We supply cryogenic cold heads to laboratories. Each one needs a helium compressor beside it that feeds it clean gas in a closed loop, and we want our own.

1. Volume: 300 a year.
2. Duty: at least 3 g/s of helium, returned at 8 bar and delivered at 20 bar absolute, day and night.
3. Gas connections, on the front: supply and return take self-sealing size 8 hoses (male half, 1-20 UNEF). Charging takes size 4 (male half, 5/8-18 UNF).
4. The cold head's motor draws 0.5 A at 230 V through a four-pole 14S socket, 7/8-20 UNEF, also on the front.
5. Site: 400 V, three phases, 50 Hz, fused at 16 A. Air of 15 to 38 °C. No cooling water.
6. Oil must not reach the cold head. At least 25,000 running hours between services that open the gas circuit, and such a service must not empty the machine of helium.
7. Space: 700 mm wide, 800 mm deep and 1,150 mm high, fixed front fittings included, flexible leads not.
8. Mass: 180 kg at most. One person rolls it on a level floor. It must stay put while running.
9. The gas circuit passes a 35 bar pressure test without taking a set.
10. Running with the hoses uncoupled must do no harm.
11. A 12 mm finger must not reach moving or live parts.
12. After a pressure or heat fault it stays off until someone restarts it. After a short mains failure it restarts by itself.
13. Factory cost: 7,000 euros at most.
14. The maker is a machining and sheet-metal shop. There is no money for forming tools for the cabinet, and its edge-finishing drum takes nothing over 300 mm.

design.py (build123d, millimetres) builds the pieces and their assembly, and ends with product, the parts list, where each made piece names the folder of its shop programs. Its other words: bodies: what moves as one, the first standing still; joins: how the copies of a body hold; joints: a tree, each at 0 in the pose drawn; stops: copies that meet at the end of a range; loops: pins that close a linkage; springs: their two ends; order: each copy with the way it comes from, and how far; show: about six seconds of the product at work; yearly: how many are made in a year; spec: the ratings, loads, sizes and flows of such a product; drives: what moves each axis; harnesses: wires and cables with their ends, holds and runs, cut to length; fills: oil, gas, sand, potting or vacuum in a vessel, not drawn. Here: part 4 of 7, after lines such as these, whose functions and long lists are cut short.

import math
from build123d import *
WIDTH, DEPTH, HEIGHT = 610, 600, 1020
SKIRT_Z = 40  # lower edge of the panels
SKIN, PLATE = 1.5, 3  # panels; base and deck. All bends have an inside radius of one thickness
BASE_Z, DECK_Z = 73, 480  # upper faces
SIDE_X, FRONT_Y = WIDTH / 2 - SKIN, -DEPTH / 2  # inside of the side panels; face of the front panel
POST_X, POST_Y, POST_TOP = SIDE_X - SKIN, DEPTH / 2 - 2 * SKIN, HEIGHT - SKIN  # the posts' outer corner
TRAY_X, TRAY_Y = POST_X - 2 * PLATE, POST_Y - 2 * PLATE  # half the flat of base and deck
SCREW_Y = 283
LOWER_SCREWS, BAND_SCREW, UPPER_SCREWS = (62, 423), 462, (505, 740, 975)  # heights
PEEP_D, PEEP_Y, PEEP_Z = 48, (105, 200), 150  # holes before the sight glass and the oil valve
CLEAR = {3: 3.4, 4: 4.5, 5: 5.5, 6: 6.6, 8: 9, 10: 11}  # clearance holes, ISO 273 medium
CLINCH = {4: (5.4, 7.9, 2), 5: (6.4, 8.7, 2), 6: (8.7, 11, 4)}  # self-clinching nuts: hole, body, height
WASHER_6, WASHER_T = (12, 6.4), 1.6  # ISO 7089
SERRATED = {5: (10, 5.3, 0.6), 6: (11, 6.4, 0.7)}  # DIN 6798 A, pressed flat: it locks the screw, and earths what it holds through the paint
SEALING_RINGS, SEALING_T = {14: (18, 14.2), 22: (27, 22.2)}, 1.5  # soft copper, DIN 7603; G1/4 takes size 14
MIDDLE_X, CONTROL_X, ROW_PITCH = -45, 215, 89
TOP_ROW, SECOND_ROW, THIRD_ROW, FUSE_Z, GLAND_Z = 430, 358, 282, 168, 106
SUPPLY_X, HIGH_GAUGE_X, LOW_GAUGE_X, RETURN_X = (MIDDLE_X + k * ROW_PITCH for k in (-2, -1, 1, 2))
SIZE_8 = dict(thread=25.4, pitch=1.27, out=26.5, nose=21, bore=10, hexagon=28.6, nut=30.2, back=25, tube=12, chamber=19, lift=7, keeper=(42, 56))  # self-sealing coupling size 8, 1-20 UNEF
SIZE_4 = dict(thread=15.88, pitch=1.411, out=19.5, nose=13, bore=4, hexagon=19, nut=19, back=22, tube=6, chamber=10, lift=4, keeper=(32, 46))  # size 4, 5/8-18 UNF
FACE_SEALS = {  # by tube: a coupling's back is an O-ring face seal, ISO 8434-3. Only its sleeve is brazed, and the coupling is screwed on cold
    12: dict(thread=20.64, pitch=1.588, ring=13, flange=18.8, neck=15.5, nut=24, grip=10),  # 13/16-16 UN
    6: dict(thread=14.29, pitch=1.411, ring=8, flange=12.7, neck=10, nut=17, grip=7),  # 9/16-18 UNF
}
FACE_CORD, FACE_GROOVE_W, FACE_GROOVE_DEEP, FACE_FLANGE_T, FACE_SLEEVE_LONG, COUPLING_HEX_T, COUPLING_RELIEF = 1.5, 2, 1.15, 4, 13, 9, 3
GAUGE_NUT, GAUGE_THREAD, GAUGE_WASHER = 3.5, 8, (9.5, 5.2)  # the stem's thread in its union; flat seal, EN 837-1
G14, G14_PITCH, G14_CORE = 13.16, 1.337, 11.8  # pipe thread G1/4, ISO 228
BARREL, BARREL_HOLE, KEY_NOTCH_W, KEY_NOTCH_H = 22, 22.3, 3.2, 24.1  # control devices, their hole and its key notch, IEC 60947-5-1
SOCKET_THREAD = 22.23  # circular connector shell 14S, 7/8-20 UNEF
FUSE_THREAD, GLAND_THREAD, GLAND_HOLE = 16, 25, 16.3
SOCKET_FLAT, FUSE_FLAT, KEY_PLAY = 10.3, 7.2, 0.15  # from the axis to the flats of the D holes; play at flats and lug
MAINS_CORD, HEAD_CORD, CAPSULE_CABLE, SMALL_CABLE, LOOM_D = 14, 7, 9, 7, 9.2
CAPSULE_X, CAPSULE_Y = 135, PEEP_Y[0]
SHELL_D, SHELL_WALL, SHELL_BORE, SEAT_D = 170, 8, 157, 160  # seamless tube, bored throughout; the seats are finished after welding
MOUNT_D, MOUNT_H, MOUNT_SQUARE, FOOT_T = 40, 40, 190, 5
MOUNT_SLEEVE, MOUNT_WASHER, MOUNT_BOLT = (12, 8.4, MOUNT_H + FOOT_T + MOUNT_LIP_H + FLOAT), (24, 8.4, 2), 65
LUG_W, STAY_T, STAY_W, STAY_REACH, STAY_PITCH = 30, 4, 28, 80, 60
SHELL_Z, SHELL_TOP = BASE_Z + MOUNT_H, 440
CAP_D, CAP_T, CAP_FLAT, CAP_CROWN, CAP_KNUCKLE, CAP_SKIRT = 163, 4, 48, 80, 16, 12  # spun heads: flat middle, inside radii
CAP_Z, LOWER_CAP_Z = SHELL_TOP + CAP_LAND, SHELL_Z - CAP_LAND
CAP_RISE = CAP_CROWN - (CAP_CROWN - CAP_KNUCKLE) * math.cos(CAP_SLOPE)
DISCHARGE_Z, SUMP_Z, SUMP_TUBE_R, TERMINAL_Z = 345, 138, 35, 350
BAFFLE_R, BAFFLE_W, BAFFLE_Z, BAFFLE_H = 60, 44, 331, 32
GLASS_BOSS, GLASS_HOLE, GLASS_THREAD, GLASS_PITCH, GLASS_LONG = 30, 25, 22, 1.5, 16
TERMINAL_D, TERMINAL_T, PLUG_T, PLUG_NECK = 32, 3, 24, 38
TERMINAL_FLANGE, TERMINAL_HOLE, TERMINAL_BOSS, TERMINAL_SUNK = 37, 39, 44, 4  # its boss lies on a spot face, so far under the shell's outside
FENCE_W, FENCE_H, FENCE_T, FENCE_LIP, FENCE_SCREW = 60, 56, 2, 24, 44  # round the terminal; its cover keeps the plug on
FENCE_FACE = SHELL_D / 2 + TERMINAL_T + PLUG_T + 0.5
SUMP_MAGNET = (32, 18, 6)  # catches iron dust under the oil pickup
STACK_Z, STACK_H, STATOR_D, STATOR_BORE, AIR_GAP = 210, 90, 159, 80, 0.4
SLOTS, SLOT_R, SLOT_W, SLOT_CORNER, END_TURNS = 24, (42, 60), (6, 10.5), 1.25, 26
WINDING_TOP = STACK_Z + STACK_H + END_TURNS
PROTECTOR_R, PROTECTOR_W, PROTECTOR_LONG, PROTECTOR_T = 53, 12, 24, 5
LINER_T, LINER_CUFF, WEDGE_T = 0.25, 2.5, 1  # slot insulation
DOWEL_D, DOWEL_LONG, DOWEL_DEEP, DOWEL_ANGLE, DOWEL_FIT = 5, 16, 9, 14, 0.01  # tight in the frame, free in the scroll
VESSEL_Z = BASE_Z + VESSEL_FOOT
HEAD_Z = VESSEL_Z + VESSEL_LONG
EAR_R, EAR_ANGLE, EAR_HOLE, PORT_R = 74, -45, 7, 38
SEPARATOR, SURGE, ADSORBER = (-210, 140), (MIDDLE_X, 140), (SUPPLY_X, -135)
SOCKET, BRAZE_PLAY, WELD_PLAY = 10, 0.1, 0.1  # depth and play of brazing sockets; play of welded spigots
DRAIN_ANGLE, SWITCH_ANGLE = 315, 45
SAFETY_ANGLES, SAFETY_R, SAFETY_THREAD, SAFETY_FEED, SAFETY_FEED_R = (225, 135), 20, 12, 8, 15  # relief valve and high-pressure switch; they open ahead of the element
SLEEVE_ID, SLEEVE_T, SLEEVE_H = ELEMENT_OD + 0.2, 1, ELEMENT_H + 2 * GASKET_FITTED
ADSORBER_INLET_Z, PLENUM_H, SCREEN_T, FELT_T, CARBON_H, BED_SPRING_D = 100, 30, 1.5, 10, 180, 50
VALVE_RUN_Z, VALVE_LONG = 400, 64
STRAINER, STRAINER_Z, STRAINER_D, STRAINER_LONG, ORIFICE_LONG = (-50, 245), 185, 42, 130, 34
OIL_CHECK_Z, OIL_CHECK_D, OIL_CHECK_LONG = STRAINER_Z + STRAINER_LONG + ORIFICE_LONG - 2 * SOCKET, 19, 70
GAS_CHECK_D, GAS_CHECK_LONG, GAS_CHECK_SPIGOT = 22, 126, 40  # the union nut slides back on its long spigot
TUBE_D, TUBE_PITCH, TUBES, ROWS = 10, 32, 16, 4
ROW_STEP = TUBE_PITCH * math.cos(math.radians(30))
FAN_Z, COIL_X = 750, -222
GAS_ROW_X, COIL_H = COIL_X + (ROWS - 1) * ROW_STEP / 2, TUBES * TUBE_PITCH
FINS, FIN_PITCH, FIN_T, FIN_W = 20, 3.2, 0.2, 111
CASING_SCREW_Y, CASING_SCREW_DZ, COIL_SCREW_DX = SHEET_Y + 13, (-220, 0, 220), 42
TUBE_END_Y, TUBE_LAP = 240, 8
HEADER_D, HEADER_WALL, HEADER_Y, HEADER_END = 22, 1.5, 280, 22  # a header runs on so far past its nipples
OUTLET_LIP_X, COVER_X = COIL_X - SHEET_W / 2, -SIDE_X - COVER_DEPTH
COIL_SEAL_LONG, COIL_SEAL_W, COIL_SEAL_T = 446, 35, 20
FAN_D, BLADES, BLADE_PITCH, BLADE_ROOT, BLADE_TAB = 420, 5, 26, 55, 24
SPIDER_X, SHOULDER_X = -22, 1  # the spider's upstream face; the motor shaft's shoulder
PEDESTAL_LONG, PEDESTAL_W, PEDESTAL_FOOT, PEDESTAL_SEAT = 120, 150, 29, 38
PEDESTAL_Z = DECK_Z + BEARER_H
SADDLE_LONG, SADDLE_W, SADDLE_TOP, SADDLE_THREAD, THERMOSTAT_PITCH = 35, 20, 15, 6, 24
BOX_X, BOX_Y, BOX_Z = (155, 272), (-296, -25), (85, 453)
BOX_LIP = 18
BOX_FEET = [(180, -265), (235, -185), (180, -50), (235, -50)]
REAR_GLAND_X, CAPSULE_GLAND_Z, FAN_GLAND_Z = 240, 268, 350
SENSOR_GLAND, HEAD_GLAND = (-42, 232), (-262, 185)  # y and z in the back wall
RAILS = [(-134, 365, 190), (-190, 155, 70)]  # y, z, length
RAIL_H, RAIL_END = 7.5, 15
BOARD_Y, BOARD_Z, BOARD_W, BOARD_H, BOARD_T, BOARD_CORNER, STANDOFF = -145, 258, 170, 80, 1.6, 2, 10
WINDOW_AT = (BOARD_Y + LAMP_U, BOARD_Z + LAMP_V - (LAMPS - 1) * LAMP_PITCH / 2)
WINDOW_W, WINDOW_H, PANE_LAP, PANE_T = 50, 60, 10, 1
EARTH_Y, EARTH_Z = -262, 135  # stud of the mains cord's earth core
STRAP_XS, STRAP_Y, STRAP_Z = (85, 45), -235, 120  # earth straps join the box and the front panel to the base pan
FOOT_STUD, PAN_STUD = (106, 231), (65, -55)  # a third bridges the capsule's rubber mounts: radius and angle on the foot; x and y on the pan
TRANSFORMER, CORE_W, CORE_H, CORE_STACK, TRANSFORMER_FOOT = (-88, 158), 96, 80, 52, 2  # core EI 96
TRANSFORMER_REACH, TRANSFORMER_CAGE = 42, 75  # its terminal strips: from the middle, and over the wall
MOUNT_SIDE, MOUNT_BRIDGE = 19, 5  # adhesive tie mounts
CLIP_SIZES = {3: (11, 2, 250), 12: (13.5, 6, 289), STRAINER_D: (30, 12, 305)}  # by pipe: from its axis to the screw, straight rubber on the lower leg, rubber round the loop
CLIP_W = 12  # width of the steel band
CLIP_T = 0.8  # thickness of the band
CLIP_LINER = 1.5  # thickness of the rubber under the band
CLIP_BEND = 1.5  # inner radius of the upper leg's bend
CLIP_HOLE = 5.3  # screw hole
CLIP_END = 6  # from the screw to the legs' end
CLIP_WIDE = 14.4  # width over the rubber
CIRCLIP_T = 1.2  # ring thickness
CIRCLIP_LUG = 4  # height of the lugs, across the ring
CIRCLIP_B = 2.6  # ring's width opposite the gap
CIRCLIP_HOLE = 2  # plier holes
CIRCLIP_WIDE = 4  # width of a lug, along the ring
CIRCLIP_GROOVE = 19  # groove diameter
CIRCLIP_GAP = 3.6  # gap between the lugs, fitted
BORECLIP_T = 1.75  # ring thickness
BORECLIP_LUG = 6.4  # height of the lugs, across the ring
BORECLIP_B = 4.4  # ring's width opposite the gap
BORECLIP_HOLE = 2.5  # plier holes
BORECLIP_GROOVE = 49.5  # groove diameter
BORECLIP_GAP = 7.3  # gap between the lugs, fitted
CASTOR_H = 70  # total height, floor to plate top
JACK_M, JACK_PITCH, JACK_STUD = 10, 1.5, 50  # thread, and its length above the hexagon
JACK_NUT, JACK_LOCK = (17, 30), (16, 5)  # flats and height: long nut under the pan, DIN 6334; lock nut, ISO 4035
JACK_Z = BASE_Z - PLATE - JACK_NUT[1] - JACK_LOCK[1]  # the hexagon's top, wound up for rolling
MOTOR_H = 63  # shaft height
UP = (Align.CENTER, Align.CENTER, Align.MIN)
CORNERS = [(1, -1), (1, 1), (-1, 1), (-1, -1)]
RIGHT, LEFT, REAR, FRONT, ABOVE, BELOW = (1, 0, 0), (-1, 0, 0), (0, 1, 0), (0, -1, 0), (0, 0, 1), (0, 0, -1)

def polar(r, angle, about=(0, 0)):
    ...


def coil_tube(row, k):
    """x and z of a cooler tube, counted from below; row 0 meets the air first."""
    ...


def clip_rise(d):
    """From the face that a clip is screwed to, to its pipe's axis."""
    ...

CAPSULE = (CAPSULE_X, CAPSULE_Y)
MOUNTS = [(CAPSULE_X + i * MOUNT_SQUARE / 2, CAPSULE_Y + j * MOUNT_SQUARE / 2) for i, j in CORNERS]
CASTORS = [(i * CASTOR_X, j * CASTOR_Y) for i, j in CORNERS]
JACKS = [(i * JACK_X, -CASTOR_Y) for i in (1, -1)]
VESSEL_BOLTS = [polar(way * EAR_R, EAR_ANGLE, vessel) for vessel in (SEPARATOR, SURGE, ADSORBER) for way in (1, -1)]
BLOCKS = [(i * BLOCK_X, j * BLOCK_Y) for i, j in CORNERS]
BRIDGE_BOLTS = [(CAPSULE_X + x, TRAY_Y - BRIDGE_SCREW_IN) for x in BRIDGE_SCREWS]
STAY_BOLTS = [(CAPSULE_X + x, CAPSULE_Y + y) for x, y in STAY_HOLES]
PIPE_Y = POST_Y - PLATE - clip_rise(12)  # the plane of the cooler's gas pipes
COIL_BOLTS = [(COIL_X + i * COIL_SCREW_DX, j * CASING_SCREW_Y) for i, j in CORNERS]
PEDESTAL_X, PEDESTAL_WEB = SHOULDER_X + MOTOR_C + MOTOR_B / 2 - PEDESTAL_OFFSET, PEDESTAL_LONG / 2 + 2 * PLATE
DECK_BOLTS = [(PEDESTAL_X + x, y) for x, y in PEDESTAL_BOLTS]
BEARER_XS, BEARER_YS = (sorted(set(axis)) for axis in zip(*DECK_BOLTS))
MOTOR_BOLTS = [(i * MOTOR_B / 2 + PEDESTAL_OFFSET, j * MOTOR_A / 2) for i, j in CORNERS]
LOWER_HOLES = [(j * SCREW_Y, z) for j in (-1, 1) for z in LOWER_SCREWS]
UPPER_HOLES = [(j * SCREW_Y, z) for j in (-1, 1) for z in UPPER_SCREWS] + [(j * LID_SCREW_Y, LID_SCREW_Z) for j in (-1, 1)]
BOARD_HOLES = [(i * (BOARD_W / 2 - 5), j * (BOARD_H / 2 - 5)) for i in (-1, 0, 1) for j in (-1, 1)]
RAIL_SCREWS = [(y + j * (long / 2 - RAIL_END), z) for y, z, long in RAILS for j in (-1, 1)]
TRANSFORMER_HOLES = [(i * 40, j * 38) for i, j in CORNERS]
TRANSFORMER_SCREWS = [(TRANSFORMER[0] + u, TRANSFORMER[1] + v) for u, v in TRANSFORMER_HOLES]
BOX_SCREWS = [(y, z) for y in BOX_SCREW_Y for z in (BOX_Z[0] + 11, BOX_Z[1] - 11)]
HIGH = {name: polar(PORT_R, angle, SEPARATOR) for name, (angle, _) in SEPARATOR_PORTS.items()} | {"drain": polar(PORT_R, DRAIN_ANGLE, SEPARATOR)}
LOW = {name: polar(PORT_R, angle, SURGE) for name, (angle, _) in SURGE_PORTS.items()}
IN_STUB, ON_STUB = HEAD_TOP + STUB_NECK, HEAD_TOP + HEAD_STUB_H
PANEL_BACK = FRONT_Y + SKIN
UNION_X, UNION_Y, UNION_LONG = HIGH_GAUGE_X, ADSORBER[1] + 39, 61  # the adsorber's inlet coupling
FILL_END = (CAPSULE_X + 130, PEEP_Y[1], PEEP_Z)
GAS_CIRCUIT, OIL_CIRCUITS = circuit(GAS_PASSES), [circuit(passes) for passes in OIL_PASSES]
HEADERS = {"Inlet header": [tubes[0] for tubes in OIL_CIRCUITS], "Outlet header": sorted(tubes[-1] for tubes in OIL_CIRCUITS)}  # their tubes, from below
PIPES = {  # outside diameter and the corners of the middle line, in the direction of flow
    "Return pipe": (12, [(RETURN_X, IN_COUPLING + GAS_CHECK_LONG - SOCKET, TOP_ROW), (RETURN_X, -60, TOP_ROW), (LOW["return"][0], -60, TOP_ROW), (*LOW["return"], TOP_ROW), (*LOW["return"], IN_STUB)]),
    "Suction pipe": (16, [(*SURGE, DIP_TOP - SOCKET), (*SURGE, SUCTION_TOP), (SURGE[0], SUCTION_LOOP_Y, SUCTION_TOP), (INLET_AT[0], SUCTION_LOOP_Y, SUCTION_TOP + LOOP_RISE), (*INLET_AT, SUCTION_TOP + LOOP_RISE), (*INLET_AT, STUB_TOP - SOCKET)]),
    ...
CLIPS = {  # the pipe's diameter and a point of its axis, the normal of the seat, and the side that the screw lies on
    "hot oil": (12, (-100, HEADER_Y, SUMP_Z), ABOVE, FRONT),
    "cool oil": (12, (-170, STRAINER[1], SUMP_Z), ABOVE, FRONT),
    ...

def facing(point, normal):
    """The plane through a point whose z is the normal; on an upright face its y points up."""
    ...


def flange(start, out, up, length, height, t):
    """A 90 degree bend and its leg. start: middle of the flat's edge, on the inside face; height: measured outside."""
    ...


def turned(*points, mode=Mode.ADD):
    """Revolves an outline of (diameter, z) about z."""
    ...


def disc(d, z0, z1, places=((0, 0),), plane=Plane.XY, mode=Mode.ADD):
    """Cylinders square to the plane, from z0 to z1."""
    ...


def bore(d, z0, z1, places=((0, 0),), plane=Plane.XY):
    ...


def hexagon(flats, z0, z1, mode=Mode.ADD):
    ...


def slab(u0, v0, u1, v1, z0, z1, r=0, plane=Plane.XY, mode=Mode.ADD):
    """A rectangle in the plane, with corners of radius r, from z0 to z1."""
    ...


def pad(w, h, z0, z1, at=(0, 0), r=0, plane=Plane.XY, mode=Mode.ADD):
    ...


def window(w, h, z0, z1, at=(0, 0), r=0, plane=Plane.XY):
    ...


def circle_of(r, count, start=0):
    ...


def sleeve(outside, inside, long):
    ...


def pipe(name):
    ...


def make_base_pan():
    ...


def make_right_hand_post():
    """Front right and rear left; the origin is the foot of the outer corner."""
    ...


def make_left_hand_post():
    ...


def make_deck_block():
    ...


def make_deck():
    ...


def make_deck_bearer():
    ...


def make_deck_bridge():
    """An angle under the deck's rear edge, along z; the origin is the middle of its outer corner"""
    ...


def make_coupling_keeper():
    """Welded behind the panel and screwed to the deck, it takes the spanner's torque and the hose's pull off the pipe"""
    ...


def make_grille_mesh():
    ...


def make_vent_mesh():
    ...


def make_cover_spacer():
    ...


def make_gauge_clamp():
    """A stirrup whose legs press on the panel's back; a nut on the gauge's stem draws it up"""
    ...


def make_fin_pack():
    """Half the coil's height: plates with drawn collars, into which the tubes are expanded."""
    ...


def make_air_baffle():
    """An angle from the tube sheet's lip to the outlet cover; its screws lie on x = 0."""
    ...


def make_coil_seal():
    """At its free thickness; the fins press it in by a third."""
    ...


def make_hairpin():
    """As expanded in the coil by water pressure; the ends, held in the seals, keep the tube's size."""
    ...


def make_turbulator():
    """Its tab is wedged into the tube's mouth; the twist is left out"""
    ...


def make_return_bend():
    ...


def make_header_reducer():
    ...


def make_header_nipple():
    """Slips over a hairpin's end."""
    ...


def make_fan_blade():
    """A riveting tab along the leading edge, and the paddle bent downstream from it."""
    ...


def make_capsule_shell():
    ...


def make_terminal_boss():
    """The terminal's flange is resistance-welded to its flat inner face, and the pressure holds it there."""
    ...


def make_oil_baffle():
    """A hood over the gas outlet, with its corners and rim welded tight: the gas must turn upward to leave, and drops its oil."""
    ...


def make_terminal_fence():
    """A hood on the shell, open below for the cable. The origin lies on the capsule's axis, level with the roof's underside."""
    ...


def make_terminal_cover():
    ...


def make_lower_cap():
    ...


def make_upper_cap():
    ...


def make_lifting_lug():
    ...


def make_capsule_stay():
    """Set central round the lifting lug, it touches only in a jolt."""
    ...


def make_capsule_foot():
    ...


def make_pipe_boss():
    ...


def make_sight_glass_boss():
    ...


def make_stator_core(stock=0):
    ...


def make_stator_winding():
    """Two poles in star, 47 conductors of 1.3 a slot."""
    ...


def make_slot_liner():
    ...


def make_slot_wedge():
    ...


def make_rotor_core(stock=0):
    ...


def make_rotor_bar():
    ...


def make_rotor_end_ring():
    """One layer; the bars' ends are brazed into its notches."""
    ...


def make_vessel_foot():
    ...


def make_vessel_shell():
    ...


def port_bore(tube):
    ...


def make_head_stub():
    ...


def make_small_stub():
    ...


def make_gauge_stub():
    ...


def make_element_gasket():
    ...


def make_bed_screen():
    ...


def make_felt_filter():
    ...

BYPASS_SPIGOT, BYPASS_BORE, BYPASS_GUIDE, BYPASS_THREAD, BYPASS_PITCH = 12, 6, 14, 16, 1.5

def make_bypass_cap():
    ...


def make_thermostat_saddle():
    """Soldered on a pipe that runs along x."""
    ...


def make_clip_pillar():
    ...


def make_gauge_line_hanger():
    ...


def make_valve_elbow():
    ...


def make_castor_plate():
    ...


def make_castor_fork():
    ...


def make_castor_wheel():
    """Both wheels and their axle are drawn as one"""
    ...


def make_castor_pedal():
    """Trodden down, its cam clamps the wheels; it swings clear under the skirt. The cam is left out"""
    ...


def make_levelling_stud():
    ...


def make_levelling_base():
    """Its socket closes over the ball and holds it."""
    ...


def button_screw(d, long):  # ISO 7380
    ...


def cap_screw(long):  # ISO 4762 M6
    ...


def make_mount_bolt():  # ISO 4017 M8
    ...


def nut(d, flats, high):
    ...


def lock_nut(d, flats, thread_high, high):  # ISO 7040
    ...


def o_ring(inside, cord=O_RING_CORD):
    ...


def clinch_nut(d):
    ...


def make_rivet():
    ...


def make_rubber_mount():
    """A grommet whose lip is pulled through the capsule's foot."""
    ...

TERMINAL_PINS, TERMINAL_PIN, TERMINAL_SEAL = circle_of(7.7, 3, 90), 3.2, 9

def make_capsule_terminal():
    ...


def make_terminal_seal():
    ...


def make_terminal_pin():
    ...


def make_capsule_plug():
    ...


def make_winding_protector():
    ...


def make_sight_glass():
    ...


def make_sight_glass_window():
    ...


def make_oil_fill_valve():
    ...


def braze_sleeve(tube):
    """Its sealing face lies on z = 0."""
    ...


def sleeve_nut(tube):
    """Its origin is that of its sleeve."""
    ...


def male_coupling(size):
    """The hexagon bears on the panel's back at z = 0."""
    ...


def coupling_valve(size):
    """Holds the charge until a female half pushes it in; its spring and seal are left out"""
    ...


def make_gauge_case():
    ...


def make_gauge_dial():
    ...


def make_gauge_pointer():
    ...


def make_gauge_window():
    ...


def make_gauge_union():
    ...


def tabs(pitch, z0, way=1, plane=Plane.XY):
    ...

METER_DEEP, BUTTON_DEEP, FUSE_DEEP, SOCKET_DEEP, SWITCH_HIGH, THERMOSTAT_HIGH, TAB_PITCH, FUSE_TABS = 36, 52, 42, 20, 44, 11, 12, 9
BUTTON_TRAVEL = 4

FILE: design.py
def make_run_button_body():
    with BuildPart() as body:
        turned((0, -BUTTON_DEEP), (21, -BUTTON_DEEP), (21, -14), (BARREL, -14), (BARREL, 0), (26, 0), (26, 9), (24, 11), (21.2, 11), (21.2, 1), (0, 1))
    return body.part


def make_run_button():
    with BuildPart() as button:
        disc(21, 1 + BUTTON_TRAVEL, 14)
        fillet(button.edges().group_by(Axis.Z)[-1], 1.5)
    return button.part


def make_main_switch_body():
    with BuildPart() as body:
        pad(48, 48, -62, -SKIN, r=5)
        disc(BARREL, -SKIN, 14)
        slab(KEY_PLAY - KEY_NOTCH_W / 2, 0, KEY_NOTCH_W / 2 - KEY_PLAY, KEY_NOTCH_H - BARREL_HOLE / 2 - KEY_PLAY, -SKIN, -KEY_PLAY)  # lug
        bore(8.1, -10, 14)
    return body.part


def make_main_switch_collar():
    with BuildPart() as collar:
        turned((BARREL, 0), (38, 0), (38, 5), (32, 8), (30, 19), (8.4, 19), (8.4, 15), (BARREL, 15))
    return collar.part


def make_main_switch_knob():
    with BuildPart() as knob:
        disc(28, 20, 36)
        fillet(knob.edges().group_by(Axis.Z)[-1], 3)
        disc(8, -10, 20)
        slab(-10, -0.6, -2, 0.6, 35.5, 36, mode=Mode.SUBTRACT)  # index
    return knob.part


def make_cold_head_socket():
    with BuildPart() as socket:
        turned((0, -SOCKET_DEEP), (19, -SOCKET_DEEP), (19, -SKIN - 3), (30, -SKIN - 3), (30, -SKIN), (SOCKET_THREAD, -SKIN), (SOCKET_THREAD, 15), (0, 15))
        slab(-SOCKET_THREAD, SOCKET_FLAT - KEY_PLAY, SOCKET_THREAD, SOCKET_THREAD, -SKIN, 15, mode=Mode.SUBTRACT)
    return socket.part


PLUG_ELBOW, PLUG_ARM, PLUG_TURN, GLAND_LONG = 28, 36, 25, 100  # the plug's arm points down and to the right


def make_cold_head_plug():
    with BuildPart() as plug:
        turned((SOCKET_THREAD, 6), (28, 6), (28, 17), (22, 18), (22, PLUG_ELBOW + 11), (0, PLUG_ELBOW + 11), (0, 15), (SOCKET_THREAD, 15))
        fillet(plug.edges().group_by(Axis.Z)[-1], 3)
        bore(2, 6, 18, circle_of(14.4, 18))  # grip
        disc(14, 0, PLUG_ARM, [(0, PLUG_ELBOW)], Plane.XZ)
    return plug.part


def make_fuse_holder():
    with BuildPart() as holder:
        turned((0, -FUSE_DEEP), (14, -FUSE_DEEP), (14, -12), (FUSE_THREAD, -12), (FUSE_THREAD, 0), (22, 0), (22, 3), (18, 3), (17, 7), (0, 7))
        slab(-FUSE_THREAD, FUSE_FLAT - KEY_PLAY, FUSE_THREAD, FUSE_THREAD, -FUSE_DEEP, 0, mode=Mode.SUBTRACT)
        window(12, 1.5, 5.5, 7)
        tabs(FUSE_TABS, -FUSE_DEEP, -1)
    return holder.part


def make_mains_gland():
    """The turns of its spiral bend guard are drawn as slots"""
    with BuildPart() as gland:
        turned((0, -10), (GLAND_THREAD, -10), (GLAND_THREAD, 28), (21, 33), (18, GLAND_LONG), (0, GLAND_LONG))
        hexagon(32, 0, 6)
        hexagon(29, 10, 26)
        Hole(MAINS_CORD / 2)
        for k, z in enumerate(range(38, GLAND_LONG - 6, 7)):
            slab(-3 * (-1) ** k, -12, 12 * (-1) ** k, 12, z, z + 3.5, mode=Mode.SUBTRACT)
    return gland.part


def box_gland(cable):
    with BuildPart() as gland:
        turned((0, -8), (16, -8), (16, 7), (21, 7), (21, 19), (15, 25), (0, 25))
        hexagon(19, 0, 3.5)
        Hole(cable / 2)
    return gland.part


def make_relief_valve():
    with BuildPart() as valve:
        disc(G14, -12, 0)
        hexagon(19, 0, 14)
        disc(17, 14, 48)
        bore(6, -12, 6)
        bore(8, 38, 48)
    return valve.part


def make_pressure_switch():
    with BuildPart() as switch:
        disc(G14, -12, 0)
        hexagon(19, 0, 10)
        turned((0, 10), (27, 10), (27, 36), (18, SWITCH_HIGH), (0, SWITCH_HIGH))
        tabs(TAB_PITCH, SWITCH_HIGH)
        bore(3, -12, 4)
    return switch.part


COIL_DEEP, COIL_TABS = 28, 36


def make_unloading_valve():
    half = VALVE_LONG / 2
    with BuildPart() as valve:
        disc(9, -half, half, plane=Plane.YZ)
        Box(26, 20, 18)
        disc(12, 0, 52)
        pad(34, COIL_DEEP, 12, 48, r=5)  # coil
        tabs(TAB_PITCH, COIL_DEEP / 2, plane=facing((0, 0, COIL_TABS), (0, -1, 0)))
        bore(2.5, -half, half, plane=Plane.YZ)
        for x in (-half, half - SOCKET):
            bore(6 + BRAZE_PLAY, x, x + SOCKET, plane=Plane.YZ)
    return valve.part


def make_oil_strainer():
    socket, long = 12 + BRAZE_PLAY, STRAINER_LONG
    end = [(STRAINER_D - 4, 30), (10, 16), (10, SOCKET), (socket, SOCKET), (socket, 0), (15, 0), (15, 14), (STRAINER_D, 28)]
    with BuildPart() as strainer:
        turned(*end, *[(d, long - z) for d, z in reversed(end)])
    return strainer.part


def check_valve(tube, d, long, spigot=14):
    """It passes from its spigot to its socket; disc and spring are left out"""
    socket, way = tube + BRAZE_PLAY, port_bore(tube)
    with BuildPart() as valve:
        turned((way, 0), (tube, 0), (tube, spigot), (d, spigot + 6), (d, long - 20), (tube + 3, long - 14), (tube + 3, long), (socket, long), (socket, long - SOCKET), (way, long - SOCKET))
    return valve.part


def make_oil_check_valve():
    """Shuts when the pressures equalise, so that the cooler's oil does not drain into the scroll."""
    return check_valve(8, OIL_CHECK_D, OIL_CHECK_LONG)


def make_return_check_valve():
    """Keeps the surge vessel's oily gas out of the return hose when the machine stops."""
    return check_valve(12, GAS_CHECK_D, GAS_CHECK_LONG, GAS_CHECK_SPIGOT)


def make_thermostat():
    with BuildPart() as thermostat:
        with BuildSketch():
            SlotCenterToCenter(THERMOSTAT_PITCH, 8)
            Circle(9)
            with GridLocations(THERMOSTAT_PITCH, 0, 2, 1):
                Circle(CLEAR[3] / 2, mode=Mode.SUBTRACT)
        extrude(amount=1)
        disc(15, 0, THERMOSTAT_HIGH)
        tabs(TAB_PITCH, THERMOSTAT_HIGH)
    return thermostat.part

def clip_band(d):
    screw = CLIP_SIZES[d][0]
    tip = screw + CLIP_END
    r, b = d / 2 + CLIP_LINER + CLIP_T / 2, CLIP_BEND + CLIP_T / 2  # to the middle of the band: the loop, the upper leg's bend
    zl, zu = r + CLIP_T / 2, 1.5 * CLIP_T + 0.2
    fall = math.asin((zl - zu - b) / (r + b))
    xb = (r + b) * math.cos(fall)
    deg = math.degrees(fall)
    with BuildPart() as band:
        with BuildLine(Plane.XZ) as path:
            Line((tip, CLIP_T / 2), (0, CLIP_T / 2))
            CenterArc((0, zl), r, -90, -270 - deg)
            CenterArc((xb, zu + b), b, 180 - deg, 90 + deg)
            Line((xb, zu), (tip, zu))
        with BuildSketch(Plane(origin=(tip, 0, CLIP_T / 2), x_dir=(0, 1, 0), z_dir=(-1, 0, 0))):
            Rectangle(CLIP_W, CLIP_T)
        sweep(path=path.line)
        with Locations((screw, 0)):
            Cylinder(CLIP_HOLE / 2, 10, mode=Mode.SUBTRACT)
        fillet(band.edges().filter_by(Axis.Z).group_by(Axis.X)[-1], 0.4 * CLIP_W)  # the legs' rounded ends
    return band.part


def clip_liner(d):
    _, run, arc = CLIP_SIZES[d]
    r = d / 2 + CLIP_LINER  # the band's inside
    zl = r + CLIP_T
    with BuildPart() as liner:
        with BuildSketch(Plane.YZ) as channel:  # a channel that grips the band's edges
            with Locations((0, (CLIP_T + CLIP_LINER - 0.8) / 2)):
                Rectangle(CLIP_WIDE, CLIP_T + CLIP_LINER + 0.8)
            with Locations((0, CLIP_T / 2)):
                Rectangle(CLIP_W + 0.1, CLIP_T + 0.1, mode=Mode.SUBTRACT)
            with Locations((0, -0.5)):
                Rectangle(CLIP_W - 4, 1.2, mode=Mode.SUBTRACT)
        extrude(amount=run)
        revolve(channel.sketch, axis=Axis((0, 0, zl), (0, 1, 0)), revolution_arc=arc)
        split(bisect_by=Plane.XY)  # the screw presses the lips flat on the face below
    return liner.part


def make_circlip_ring():
    inner = CIRCLIP_GROOVE / 2  # it sits on the groove's floor
    across = CIRCLIP_GAP / 2 + CIRCLIP_WIDE / 2  # from the middle to a plier hole
    with BuildPart() as ring:
        with BuildSketch() as flat:
            with Locations((0, 0.2 * CIRCLIP_B)):
                Circle(inner + 0.8 * CIRCLIP_B)  # off centre: the ring thins towards its lugs
            with Locations((-across, -0.6 * inner), (across, -0.6 * inner)):
                Rectangle(CIRCLIP_WIDE, inner + CIRCLIP_LUG, align=(Align.CENTER, Align.MAX))
            Circle(inner + CIRCLIP_LUG, mode=Mode.INTERSECT)
            Circle(inner, mode=Mode.SUBTRACT)
            Rectangle(CIRCLIP_GAP, inner + 2 * CIRCLIP_LUG, align=(Align.CENTER, Align.MAX), mode=Mode.SUBTRACT)
            fillet(flat.vertices(), 0.15 * CIRCLIP_B)
            down = math.sqrt((inner + CIRCLIP_LUG - CIRCLIP_HOLE) ** 2 - across**2)
            with Locations((-across, -down), (across, -down)):
                Circle(CIRCLIP_HOLE / 2, mode=Mode.SUBTRACT)  # for the pliers
        extrude(amount=CIRCLIP_T)
    return ring.part


def make_boreclip_ring():
    outer = BORECLIP_GROOVE / 2  # it presses on the groove's floor
    reach, across = outer - BORECLIP_LUG + BORECLIP_HOLE, BORECLIP_GAP / 2 + BORECLIP_HOLE  # a plier hole from the middle of the ring, and of the gap
    turn = math.asin(across / reach)
    with BuildPart() as ring:
        with BuildSketch() as flat:
            Circle(outer + BORECLIP_B)
            with Locations((0, -0.2 * BORECLIP_B)):
                Circle(outer - 0.8 * BORECLIP_B, mode=Mode.SUBTRACT)  # off centre: the ring thins towards its lugs
            with Locations(Location((0, 0, 0), (0, 0, math.degrees(turn)))):
                with Locations((-BORECLIP_GAP / 4, -outer)):
                    Rectangle(2 * BORECLIP_HOLE + BORECLIP_GAP / 2, 2 * BORECLIP_LUG)
            mirror(about=Plane.YZ)
            Circle(outer, mode=Mode.INTERSECT)
            Rectangle(BORECLIP_GAP, 2 * outer, align=(Align.CENTER, Align.MAX), mode=Mode.SUBTRACT)
            fillet(flat.vertices(), 0.2 * BORECLIP_B)
            with Locations(*[(side * across, -reach * math.cos(turn)) for side in (-1, 1)]):
                Circle(BORECLIP_HOLE / 2, mode=Mode.SUBTRACT)  # for the pliers
        extrude(amount=BORECLIP_T)
    return ring.part


# ======================================================================== Electrical box
BOX_BACK = BOX_X[0] + SKIN
POLES, FUSE_PITCH = (-14, 0, 14), 17.5
DEVICES = {  # width, height, depth over the rail, and the poles' places along it
    "End stop": (8, 45, 30, ()),
    "Motor breaker": (45, 90, 75, POLES),
    "Contactor": (45, 85, 97, POLES),
    "Phase monitor": (17.5, 90, 60, (-5.5, 0, 5.5)),
    "Fan breaker": (45, 90, 75, POLES),
    "Control fuse block": (2 * FUSE_PITCH, 80, 60, (-FUSE_PITCH / 2, FUSE_PITCH / 2)),
    "Earth terminal": (6.2, 56, 42, (0,)),
}
RAIL_ROWS = [  # from the front
    ["End stop", "Motor breaker", "Contactor", "Phase monitor", "Fan breaker", "Earth terminal", "Earth terminal", "End stop"],
    ["End stop", "Earth terminal", "Control fuse block", "Earth terminal", "End stop"],
]


def make_electrical_box():
    """Open toward the front panel, whose controls reach in; x = 0 is the inside of its back."""
    (front, rear), (low, high), deep = BOX_Y, BOX_Z, BOX_X[1] - BOX_X[0]
    long, middle = rear - 2 * SKIN - front, (rear - 2 * SKIN + front) / 2
    with BuildPart() as box:
        slab(front, low + 2 * SKIN, rear - 2 * SKIN, high - 2 * SKIN, -SKIN, 0, plane=Plane.YZ)
        for way, z in ((-1, low), (1, high)):
            flange((0, middle, z - way * 2 * SKIN), (0, 0, way), (1, 0, 0), long, deep - 2 * SKIN, SKIN)
            flange((deep - 3 * SKIN, middle, z - way * SKIN), (1, 0, 0), (0, 0, -way), long, BOX_LIP, SKIN)
        flange((0, rear - 2 * SKIN, (low + high) / 2), (0, 1, 0), (1, 0, 0), high - low - 4 * SKIN, deep, SKIN)
        bore(CLINCH[6][0], low, low + SKIN, [(x - BOX_BACK, y) for x, y in BOX_FEET])
        bore(GLAND_HOLE, -rear, SKIN - rear, [(REAR_GLAND_X - BOX_BACK, z) for z in (CAPSULE_GLAND_Z, FAN_GLAND_Z)], Plane.XZ)
        bore(GLAND_HOLE, -SKIN, 0, [SENSOR_GLAND, HEAD_GLAND], Plane.YZ)
        bore(CLINCH[5][0], -SKIN, 0, TRANSFORMER_SCREWS, Plane.YZ)
        bore(CLINCH[4][0], -SKIN, 0, RAIL_SCREWS, Plane.YZ)
        bore(CLINCH[4][0], deep - 2 * SKIN, deep, BOX_SCREWS, Plane.YZ)
        bore(4.2, -SKIN, 0, [(BOARD_Y + u, BOARD_Z + v) for u, v in BOARD_HOLES], Plane.YZ)
        bore(5, -SKIN, 0, [(EARTH_Y, EARTH_Z), (STRAP_Y, STRAP_Z)], Plane.YZ)
    return box.part


def make_box_cover():
    with BuildPart() as cover:
        slab(BOX_Y[0], BOX_Z[0], BOX_Y[1], BOX_Z[1], 0, SKIN, 3)
        bore(CLEAR[4] + 0.5, 0, SKIN, BOX_SCREWS)
        window(WINDOW_W, WINDOW_H, 0, SKIN, WINDOW_AT, 5)
    return cover.part


def make_cover_pane():
    """Bonded inside the cover: a tripped link is read through the vent, with the box shut."""
    with BuildPart() as pane:
        Box(WINDOW_W + 2 * PANE_LAP, WINDOW_H + 2 * PANE_LAP, PANE_T, align=UP)
    return pane.part


def make_control_board():
    with BuildPart() as board:
        pad(BOARD_W, BOARD_H, 0, BOARD_T, r=BOARD_CORNER)
        bore(3.2, 0, BOARD_T, BOARD_HOLES)
    return board.part


def din_rail(long):  # top hat 35 x 7.5, IEC 60715
    half = [(13.5, 0), (13.5, RAIL_H - 1), (17.5, RAIL_H - 1), (17.5, RAIL_H), (12.5, RAIL_H), (12.5, 1)]
    with BuildPart() as rail:
        with BuildSketch(Plane.YZ):
            Polygon(*half, *[(-y, z) for y, z in reversed(half)], align=None)
        extrude(amount=long / 2, both=True)
        bore(CLEAR[4], 0, 1, circle_of(long / 2 - RAIL_END, 2))
    return rail.part


def rail_case(name):
    """z = 0 is the plate under the rail; the terminal screws lie sunk in the shoulders. Gives the height of the front."""
    wide, high, deep, poles = DEVICES[name]
    shoulder, well = RAIL_H + 0.7 * deep, 8 if wide > 20 else 4.5
    pad(wide, high, 2, shoulder)
    pad(wide, 0.6 * high, 2, RAIL_H + deep)
    window(wide, 32, 2, RAIL_H)
    window(wide, 35.1, RAIL_H - 1.1, RAIL_H)
    for place in [(pole, side * 0.4 * high) for pole in poles for side in (-1, 1)]:
        sunk_screw(well, shoulder, place)
    return RAIL_H + deep


def sunk_screw(d, z, place=(0, 0)):
    bore(d, z - 2, z, [place])
    window(d - 1, 0.8, z - 3, z, place)


def make_end_stop():
    with BuildPart() as stop:
        sunk_screw(5.5, rail_case("End stop"))
    return stop.part


def make_earth_terminal():
    with BuildPart() as terminal:
        sunk_screw(4.5, rail_case("Earth terminal"))  # clamps its foot to the rail
    return terminal.part


def motor_breaker(name):
    with BuildPart() as breaker:
        front = rail_case(name)
        disc(30, front, front + 3, [(0, 7)])
        pad(7, 30, front, front + 14, (0, 7), 2)  # handle
        sunk_screw(10, front, (-12, -18))  # current setting
    return breaker.part


def make_contactor():
    with BuildPart() as contactor:
        front = rail_case("Contactor")
        window(22, 12, front - 4, front, r=1)
        pad(12, 6, front - 4, front - 1)  # the armature's tell-tale
    return contactor.part


def make_phase_monitor():
    with BuildPart() as monitor:
        front = rail_case("Phase monitor")
        disc(3, front, front + 0.5, [(-4, 18), (4, 18)])  # lamps
        sunk_screw(8, front)
    return monitor.part


def make_control_fuse_block():
    with BuildPart() as block:
        front = rail_case("Control fuse block")
        for pole in DEVICES["Control fuse block"][3]:  # fuse carriers and their grips
            pad(FUSE_PITCH - 3, 42, front, front + 2, (pole, 0), 1)
            pad(FUSE_PITCH - 3, 5, front, front + 7, (pole, 17))
    return block.part


def make_control_transformer():
    with BuildPart() as transformer:
        pad(CORE_W, 92, 0, TRANSFORMER_FOOT, r=4)
        bore(CLEAR[5], 0, TRANSFORMER_FOOT, TRANSFORMER_HOLES)
        pad(CORE_W, CORE_STACK, TRANSFORMER_FOOT, TRANSFORMER_FOOT + CORE_H)
        pad(62, 2 * TRANSFORMER_REACH - 2, 19, 65, r=14)  # windings
        for z in (17.5, 65):  # the bobbin's cheeks
            pad(63, 2 * TRANSFORMER_REACH, z, z + 1.5, r=2)
        for side in (-1, 1):
            slab(-30, side * CORE_STACK / 2, 30, side * TRANSFORMER_REACH, 66, 84)
            for u in range(-24, 25, 12):
                sunk_screw(6, 84, (u, side * 35))
    return transformer.part


STUD_FLANGE = 1.5


def make_weld_stud():
    with BuildPart() as stud:
        disc(13, 0, STUD_FLANGE)  # stays bare of paint
        disc(5, 0, 16)
    return stud.part


def make_tie_mount():
    """The bundle lies on the bridge, along y."""
    with BuildPart() as mount:
        pad(MOUNT_SIDE, MOUNT_SIDE, 0, 2, r=2)
        pad(7, 10, 2, MOUNT_BRIDGE)
        window(7, 5, 2, MOUNT_BRIDGE - 1.2)
    return mount.part


# ======================================================================== Assembly
def at(point, normal=(0, 0, 1), turn=0):
    return facing(point, normal).location * Rot(0, 0, turn)


def on_axis(z, place=(0, 0)):
    return Pos(CAPSULE_X + place[0], CAPSULE_Y + place[1], z)


def on_shell(angle, z, out=0):
    return at((*polar(SHELL_D / 2 + out, angle, CAPSULE), z), (*polar(1, angle), 0))


def on_front(x, z, out=0):
    return at((x, FRONT_Y - out, z), FRONT)


def behind_front(x, z, deep=SKIN):
    return at((x, FRONT_Y + deep, z), REAR)


def on_side(x, y=0, z=0, turn=0):
    return at((x, y, z), RIGHT, turn)


def on_tubes(start, end):
    (x0, z0), (x1, z1) = coil_tube(*start), coil_tube(*end)
    return Pos(x0, TUBE_END_Y, z0) * Rot(0, math.degrees(math.atan2(x1 - x0, z1 - z0)), 0)


def behind_tube(tube, y, rise=0, normal=ABOVE):
    x, z = coil_tube(*tube)
    return at((x, y, z + rise), normal)


def on_clips(*names):
    """The seat under each clip's screw."""
    return [Plane(Vector(point) - Vector(normal) * clip_rise(d) + Vector(aside) * CLIP_SIZES[d][0], aside, normal).location for d, point, normal, aside in map(CLIPS.get, names)]


def clips_for(size):
    return [name for name, (d, *_) in CLIPS.items() if d == size]


def laid(name):
    return Pos(PIPES[name][1][0]) * pipe(name)


def on_washers(name, fastener, washer=WASHER_T):
    return [seat * Pos(0, 0, washer) * fastener for seat in SEATS[name]]


def rail_places(name):
    """y and z of each copy of a rail device."""
    def span(row):
        return sum(DEVICES[device][0] for device in row)

    return [(y - span(row) / 2 + span(row[:k]) + span([name]) / 2, z) for row, (y, z, _) in zip(RAIL_ROWS, RAILS) for k in range(len(row)) if row[k] == name]


def on_rails(name, device):
    return [on_side(BOX_BACK, y, z) * device for y, z in rail_places(name)]


GAUGES = (HIGH_GAUGE_X, LOW_GAUGE_X)
HAIRPINS = [(row, k) for row in range(ROWS) for k in range(0, TUBES, 2)]
RETURN_BENDS = [pair for tubes in (GAS_CIRCUIT, *OIL_CIRCUITS) for pair in zip(tubes[1::2], tubes[2::2])]
NIPPLES = [(name, tube) for name, tubes in HEADERS.items() for tube in tubes]
OIL_TUBES = [tube for tubes in OIL_CIRCUITS for tube in tubes]
CASING_SCREWS = [(j * CASING_SCREW_Y, FAN_Z + dz) for j in (-1, 1) for dz in CASING_SCREW_DZ]
COIL_SEALS = [(GAS_ROW_X - ROW_STEP, DECK_Z), (COIL_X + (FIN_W - COIL_SEAL_W) / 2, POST_TOP - COIL_SEAL_T)]  # on the deck and under the lid, clear of the outermost tubes
CASTOR_TRAIL = 45
ELEMENT_Z = HEAD_Z - SLEEVE_H
BYPASS_AT = (*HIGH["bypass"], ON_STUB)
(RELIEF_AT, HIGH_SWITCH_AT), SWITCH_AT = (polar(SAFETY_R, angle, SEPARATOR) for angle in SAFETY_ANGLES), polar(PORT_R, SWITCH_ANGLE, SURGE)
THERMOSTATS = {"Gas thermostat": (20, PIPE_Y, DISCHARGE_Z), "Oil thermostat": (-125, STRAINER[1], SUMP_Z)}
BOX_GLANDS = {"capsule": ((REAR_GLAND_X, BOX_Y[1], CAPSULE_GLAND_Z), REAR), "fan": ((REAR_GLAND_X, BOX_Y[1], FAN_GLAND_Z), REAR),
              "sensors": ((BOX_X[0], *SENSOR_GLAND), LEFT), "head": ((BOX_X[0], *HEAD_GLAND), LEFT)}
EARTH_STUDS = {  # place, way, and the sheet that it is pressed through
    "Earth stud-1": ((BOX_BACK, EARTH_Y, EARTH_Z), RIGHT, SKIN),
    "Earth stud-2": ((BOX_X[0], STRAP_Y, STRAP_Z), LEFT, SKIN),
    **{f"Earth stud-{k}": ((x, STRAP_Y, BASE_Z), ABOVE, PLATE) for k, x in enumerate(STRAP_XS, 3)},
    "Weld stud-1": ((STRAP_XS[1], PANEL_BACK + STUD_FLANGE, STRAP_Z), REAR, None),
    "Earth stud-5": ((*PAN_STUD, BASE_Z), ABOVE, PLATE),
    "Weld stud-2": ((*polar(*FOOT_STUD, CAPSULE), SHELL_Z + FOOT_T + STUD_FLANGE), ABOVE, None),
}
SEATS = {  # of the washers under screws and nuts
    "mount": [Pos(x, y, BASE_Z + MOUNT_SLEEVE[2]) for x, y in MOUNTS],
    "stay": [Pos(x, y, DECK_Z + STAY_T) for x, y in STAY_BOLTS],
    "vessel": [Pos(x, y, VESSEL_Z) for x, y in VESSEL_BOLTS],
    "deck": [Pos(x, y, DECK_Z) for x, y in BLOCKS + BRIDGE_BOLTS],
    "cooler": [at((x, y, DECK_Z - PLATE), BELOW) for x, y in COIL_BOLTS],
    "pedestal": [Pos(x, y, PEDESTAL_Z + PLATE) for x, y in DECK_BOLTS],
    "corner": [at((i * SIDE_X, j * SCREW_Y, BAND_SCREW), (i, 0, 0)) for i, j in CORNERS],
    "panel": [on_side(WIDTH / 2, y, z) for y, z in LOWER_HOLES + UPPER_HOLES] + [at((-WIDTH / 2, y, z), LEFT) for y, z in LOWER_HOLES],
    "outlet": [at((COVER_X, y, z), LEFT) for y, z in UPPER_HOLES],
    "motor": [at((PEDESTAL_X + x, y, FAN_Z - MOTOR_H - PLATE), BELOW) for x, y in MOTOR_BOLTS],
}
NUT_6_H = 5.2  # ISO 4032
RING_TONGUE = 2  # a ring terminal and its toothed washer
TIE_MOUNTS = {  # on what, place, normal, way of the bundle
    "over board": ("Electrical box", (BOX_BACK, -205, BOARD_Z + 51), RIGHT, FRONT),
    "behind meter": ("Electrical box", (BOX_BACK, -245, 350), RIGHT, ABOVE),
    "back low": ("Electrical box", (BOX_X[0], SENSOR_GLAND[0], 325), LEFT, ABOVE),
    "back high": ("Electrical box", (BOX_X[0], SENSOR_GLAND[0], 410), LEFT, ABOVE),
    "panel low": ("Front panel", (55, PANEL_BACK, HEAD_GLAND[1]), REAR, LEFT),
    "panel high": ("Front panel", (MIDDLE_X + 30, PANEL_BACK, 270), REAR, ABOVE),
    "under switch": ("Front panel", (CONTROL_X, PANEL_BACK, 180), REAR, ABOVE),
    "rear wall": ("Electrical box", (195, BOX_Y[1], 415), REAR, ABOVE),
    "pedestal": ("Motor pedestal", (PEDESTAL_X + PEDESTAL_WEB + PLATE, 2 * PLATE + (MOUNT_SIDE - PEDESTAL_W) / 2, 585), RIGHT, ABOVE),
    "under deck": ("Deck", (-120, 95, DECK_Z - PLATE), BELOW, LEFT),
}

if __name__ == "__main__":
    fan = at((SPIDER_X, 0, FAN_Z), LEFT)
    motor = Pos(SHOULDER_X, 0, FAN_Z - MOTOR_H) * Rot(0, 0, 180)
    blades = [fan * Rot(0, 0, k * 360 / BLADES) for k in range(BLADES)]
    board = on_side(BOX_X[0] + STANDOFF, BOARD_Y, BOARD_Z)
    union = at((UNION_X, UNION_Y, ADSORBER_INLET_Z), FRONT)
    backs = [*[behind_front(x, TOP_ROW, SKIN + SIZE_8["back"]) for x in (SUPPLY_X, RETURN_X)], at((UNION_X, UNION_Y + SIZE_8["back"], ADSORBER_INLET_Z), REAR), union * Pos(0, 0, UNION_LONG)]
    charge_back, in_groove = behind_front(MIDDLE_X, THIRD_ROW, SKIN + SIZE_4["back"]), Pos(0, 0, -FACE_GROOVE_DEEP / 2)
    bypass, drain = at(BYPASS_AT, turn=-90), at((*LOW["drain"], ON_STUB), turn=90)
    fence = on_shell(0, TERMINAL_Z, FENCE_FACE - SHELL_D / 2)
    stator_slots = [on_axis(STACK_Z - LINER_CUFF) * Rot(0, 0, k * 360 / SLOTS) for k in range(SLOTS)]
    clips = {d: [place * Pos(-reach, 0) for place in on_clips(*clips_for(d))] for d, (reach, *_) in CLIP_SIZES.items()}
    right_post, left_post, block, spacer, grille_mesh, vent_mesh = make_right_hand_post(), make_left_hand_post(), make_deck_block(), make_cover_spacer(), make_grille_mesh(), make_vent_mesh()
    castor_plate, castor_fork, castor_wheel, mount = make_castor_plate(), make_castor_fork(), make_castor_wheel(), make_rubber_mount()
    fin_pack, hairpin, return_bend, blade, rivet = make_fin_pack(), make_hairpin(), make_return_bend(), make_fan_blade(), make_rivet()
    nipple, reducer = make_header_nipple(), make_header_reducer()
    inlet_top, outlet_top = (behind_tube(tubes[-1], HEADER_Y, HEADER_END) for tubes in HEADERS.values())
    pedal, mount_sleeve, mount_bolt, turbulator = make_castor_pedal(), sleeve(*MOUNT_SLEEVE), make_mount_bolt(), make_turbulator()
    large_stub, screw_cap, cap_ring, pressure_switch = make_head_stub(), make_bypass_cap(), o_ring(BYPASS_THREAD), make_pressure_switch()
    boss, rotor_bar, end_ring, dowel = make_pipe_boss(), make_rotor_bar(), make_rotor_end_ring(), sleeve(DOWEL_D, 0, DOWEL_LONG)
    liner, wedge, glass_seal, terminal_pin = make_slot_liner(), make_slot_wedge(), make_terminal_seal(), make_terminal_pin()
    foot, shell, screen, felt, elbow, coupling = make_vessel_foot(), make_vessel_shell(), make_bed_screen(), make_felt_filter(), make_valve_elbow(), male_coupling(SIZE_8)
    pillar, hanger, saddle, thermostat = make_clip_pillar(), make_gauge_line_hanger(), make_thermostat_saddle(), make_thermostat()
    pipe_band, pipe_liner, small_band, small_liner = clip_band(12), clip_liner(12), clip_band(3), clip_liner(3)
    air_baffle, coil_seal, element_gasket, coupling_poppet = make_air_baffle(), make_coil_seal(), make_element_gasket(), coupling_valve(SIZE_8)
    standoff, small_gland, tie_mount, stud, weld_stud, nut_5 = sleeve(4.2, 3, STANDOFF), box_gland(SMALL_CABLE), make_tie_mount(), sleeve(5, 0, 16), make_weld_stud(), nut(5, 8, 4.7)
    case, dial, pointer, pane, stirrup, gauge_union = make_gauge_case(), make_gauge_dial(), make_gauge_pointer(), make_gauge_window(), make_gauge_clamp(), make_gauge_union()
    m3x6, m4x6, m4x8, m5x8, m5x10, m5x30 = button_screw(3, 6), button_screw(4, 6), button_screw(4, 8), button_screw(5, 8), button_screw(5, 10), button_screw(5, 30)
    m6x12, m6x20, m6x25 = cap_screw(12), cap_screw(20), cap_screw(25)
    clinch_4, clinch_5, clinch_6 = clinch_nut(4), clinch_nut(5), clinch_nut(6)
    nut_6, gland_nut, coupling_nut = nut(6, 10, NUT_6_H), nut(16, 20, 4), nut(SIZE_8["thread"], SIZE_8["nut"], 6)
    washer_6, washer_8 = sleeve(*WASHER_6, WASHER_T), sleeve(*MOUNT_WASHER)
    serrated_5, serrated_6, port_ring, gauge_washer = sleeve(*SERRATED[5]), sleeve(*SERRATED[6]), sleeve(*SEALING_RINGS[14], SEALING_T), sleeve(*GAUGE_WASHER, SEALING_T)
    bearer, coupling_keeper, gauge_nut = make_deck_bearer(), make_coupling_keeper(), nut(G14, 17, GAUGE_NUT)
    lock_nut_6, lock_nut_8 = lock_nut(6, 10, NUT_6_H, 7), lock_nut(8, 13, 6.8, 9.2)
    jack_stud, jack_base, jack_nut, jack_lock = make_levelling_stud(), make_levelling_base(), nut(JACK_M, *JACK_NUT), nut(JACK_M, *JACK_LOCK)
    small_stub, gauge_stub, union_sleeve, union_nut, union_ring = make_small_stub(), make_gauge_stub(), braze_sleeve(12), sleeve_nut(12), o_ring(FACE_SEALS[12]["ring"], FACE_CORD)

    assembly = Compound(children=[
        Pos(0, 0, BASE_Z) * make_base_pan(),  # Base pan-1
        *[Rot(0, 0, a) * Pos(POST_X, -POST_Y, SKIRT_Z) * right_post for a in (0, 180)],  # Right hand post
        *[Rot(0, 0, a) * Pos(POST_X, POST_Y, SKIRT_Z) * left_post for a in (0, 180)],  # Left hand post
        *[at((x, y, DECK_Z - PLATE), turn=90 * k) * block for k, (x, y) in enumerate(BLOCKS, -1)],  # Deck block
        Pos(0, 0, DECK_Z) * make_deck(),  # Deck-1
        *[Pos(x, 0, DECK_Z) * bearer for x in BEARER_XS],  # Deck bearer
        Plane((CAPSULE_X, TRAY_Y, DECK_Z - PLATE), ABOVE, RIGHT).location * make_deck_bridge(),  # Deck bridge-1
        *[Pos(x, y, CASTOR_H) * castor_plate for x, y in CASTORS],  # Castor plate
        *[at((x, y, CASTOR_H), turn=CASTOR_TRAIL) * castor_fork for x, y in CASTORS],  # Castor fork
        *[at((x, y, CASTOR_H), turn=CASTOR_TRAIL) * castor_wheel for x, y in CASTORS],  # Castor wheel
        *[at((x, y, CASTOR_H), turn=CASTOR_TRAIL) * pedal for x, y in CASTORS],  # Castor pedal
        *[at((x, y, BASE_Z - PLATE), BELOW) * jack_nut for x, y in JACKS],  # Levelling nut
        *[Pos(x, y, JACK_Z) * jack_lock for x, y in JACKS],  # Levelling lock nut
        *[Pos(x, y, JACK_Z) * jack_stud for x, y in JACKS],  # Levelling stud
        *[Pos(x, y, JACK_Z) * jack_base for x, y in JACKS],  # Levelling base

        *[Pos(x, y, BASE_Z) * mount for x, y in MOUNTS],  # Rubber mount
        *[Pos(x, y, BASE_Z) * mount_sleeve for x, y in MOUNTS],  # Mount sleeve
        on_axis(DECK_Z) * make_capsule_stay(),  # Capsule stay-1
        on_axis(SHELL_Z) * make_capsule_shell(),  # Capsule shell-1
        on_axis(SHELL_Z) * make_capsule_foot(),  # Capsule foot-1
        at((*CAPSULE, LOWER_CAP_Z), BELOW) * make_lower_cap(),  # Lower cap-1
        on_axis(LOWER_CAP_Z - CAP_RISE) * sleeve(*SUMP_MAGNET),  # Sump magnet-1
        on_axis(CAP_Z) * make_upper_cap(),  # Upper cap-1

        at((CAPSULE_X, CAPSULE_Y + FOOT_T / 2, CAP_Z + CAP_RISE + CAP_T), FRONT) * make_lifting_lug(),  # Lifting lug-1
        *[on_shell(90, z) * boss for z in (DISCHARGE_Z, SUMP_Z)],  # Pipe boss
        on_shell(0, PEEP_Z) * make_sight_glass_boss(),  # Sight glass boss-1
        on_shell(0, PEEP_Z, GLASS_LONG) * sleeve(*SEALING_RINGS[GLASS_THREAD], SEALING_T),  # Glass sealing ring-1
        on_shell(0, PEEP_Z, GLASS_LONG + SEALING_T) * make_sight_glass(),  # Sight glass-1
        on_shell(0, PEEP_Z, GLASS_LONG + SEALING_T) * make_sight_glass_window(),  # Sight glass window-1
        on_shell(0, TERMINAL_Z, -TERMINAL_SUNK) * make_terminal_boss(),  # Terminal boss-1
        on_shell(0, TERMINAL_Z) * make_capsule_terminal(),  # Capsule terminal-1
        *[on_shell(0, TERMINAL_Z) * Pos(place) * glass_seal for place in TERMINAL_PINS],  # Terminal seal
        *[on_shell(0, TERMINAL_Z) * Pos(place) * terminal_pin for place in TERMINAL_PINS],  # Terminal pin
        on_axis(BAFFLE_Z) * Rot(0, 0, 90) * make_oil_baffle(),  # Oil baffle-1
        on_shell(0, TERMINAL_Z, TERMINAL_T) * make_capsule_plug(),  # Capsule plug-1
        on_axis(TERMINAL_Z + FENCE_H / 2 - FENCE_T) * make_terminal_fence(),  # Terminal fence-1
        fence * make_terminal_cover(),  # Terminal cover-1
        laid("Oil fill pipe"),  # Oil fill pipe-1
        laid("Sump tube"),  # Sump tube-1
        at(FILL_END, RIGHT) * make_oil_fill_valve(),  # Oil fill valve-1
        on_axis(STACK_Z) * make_stator_core(),  # Stator core-1
        on_axis(STACK_Z) * make_stator_winding(),  # Stator winding-1
        *[place * liner for place in stator_slots],  # Slot liner
        *[place * Pos(SLOT_R[0] + WEDGE_T / 2, 0) * wedge for place in stator_slots],  # Slot wedge
        on_axis(WINDING_TOP, (PROTECTOR_R, 0)) * make_winding_protector(),  # Winding protector-1
        on_axis(STACK_Z) * make_rotor_core(),  # Rotor core-1
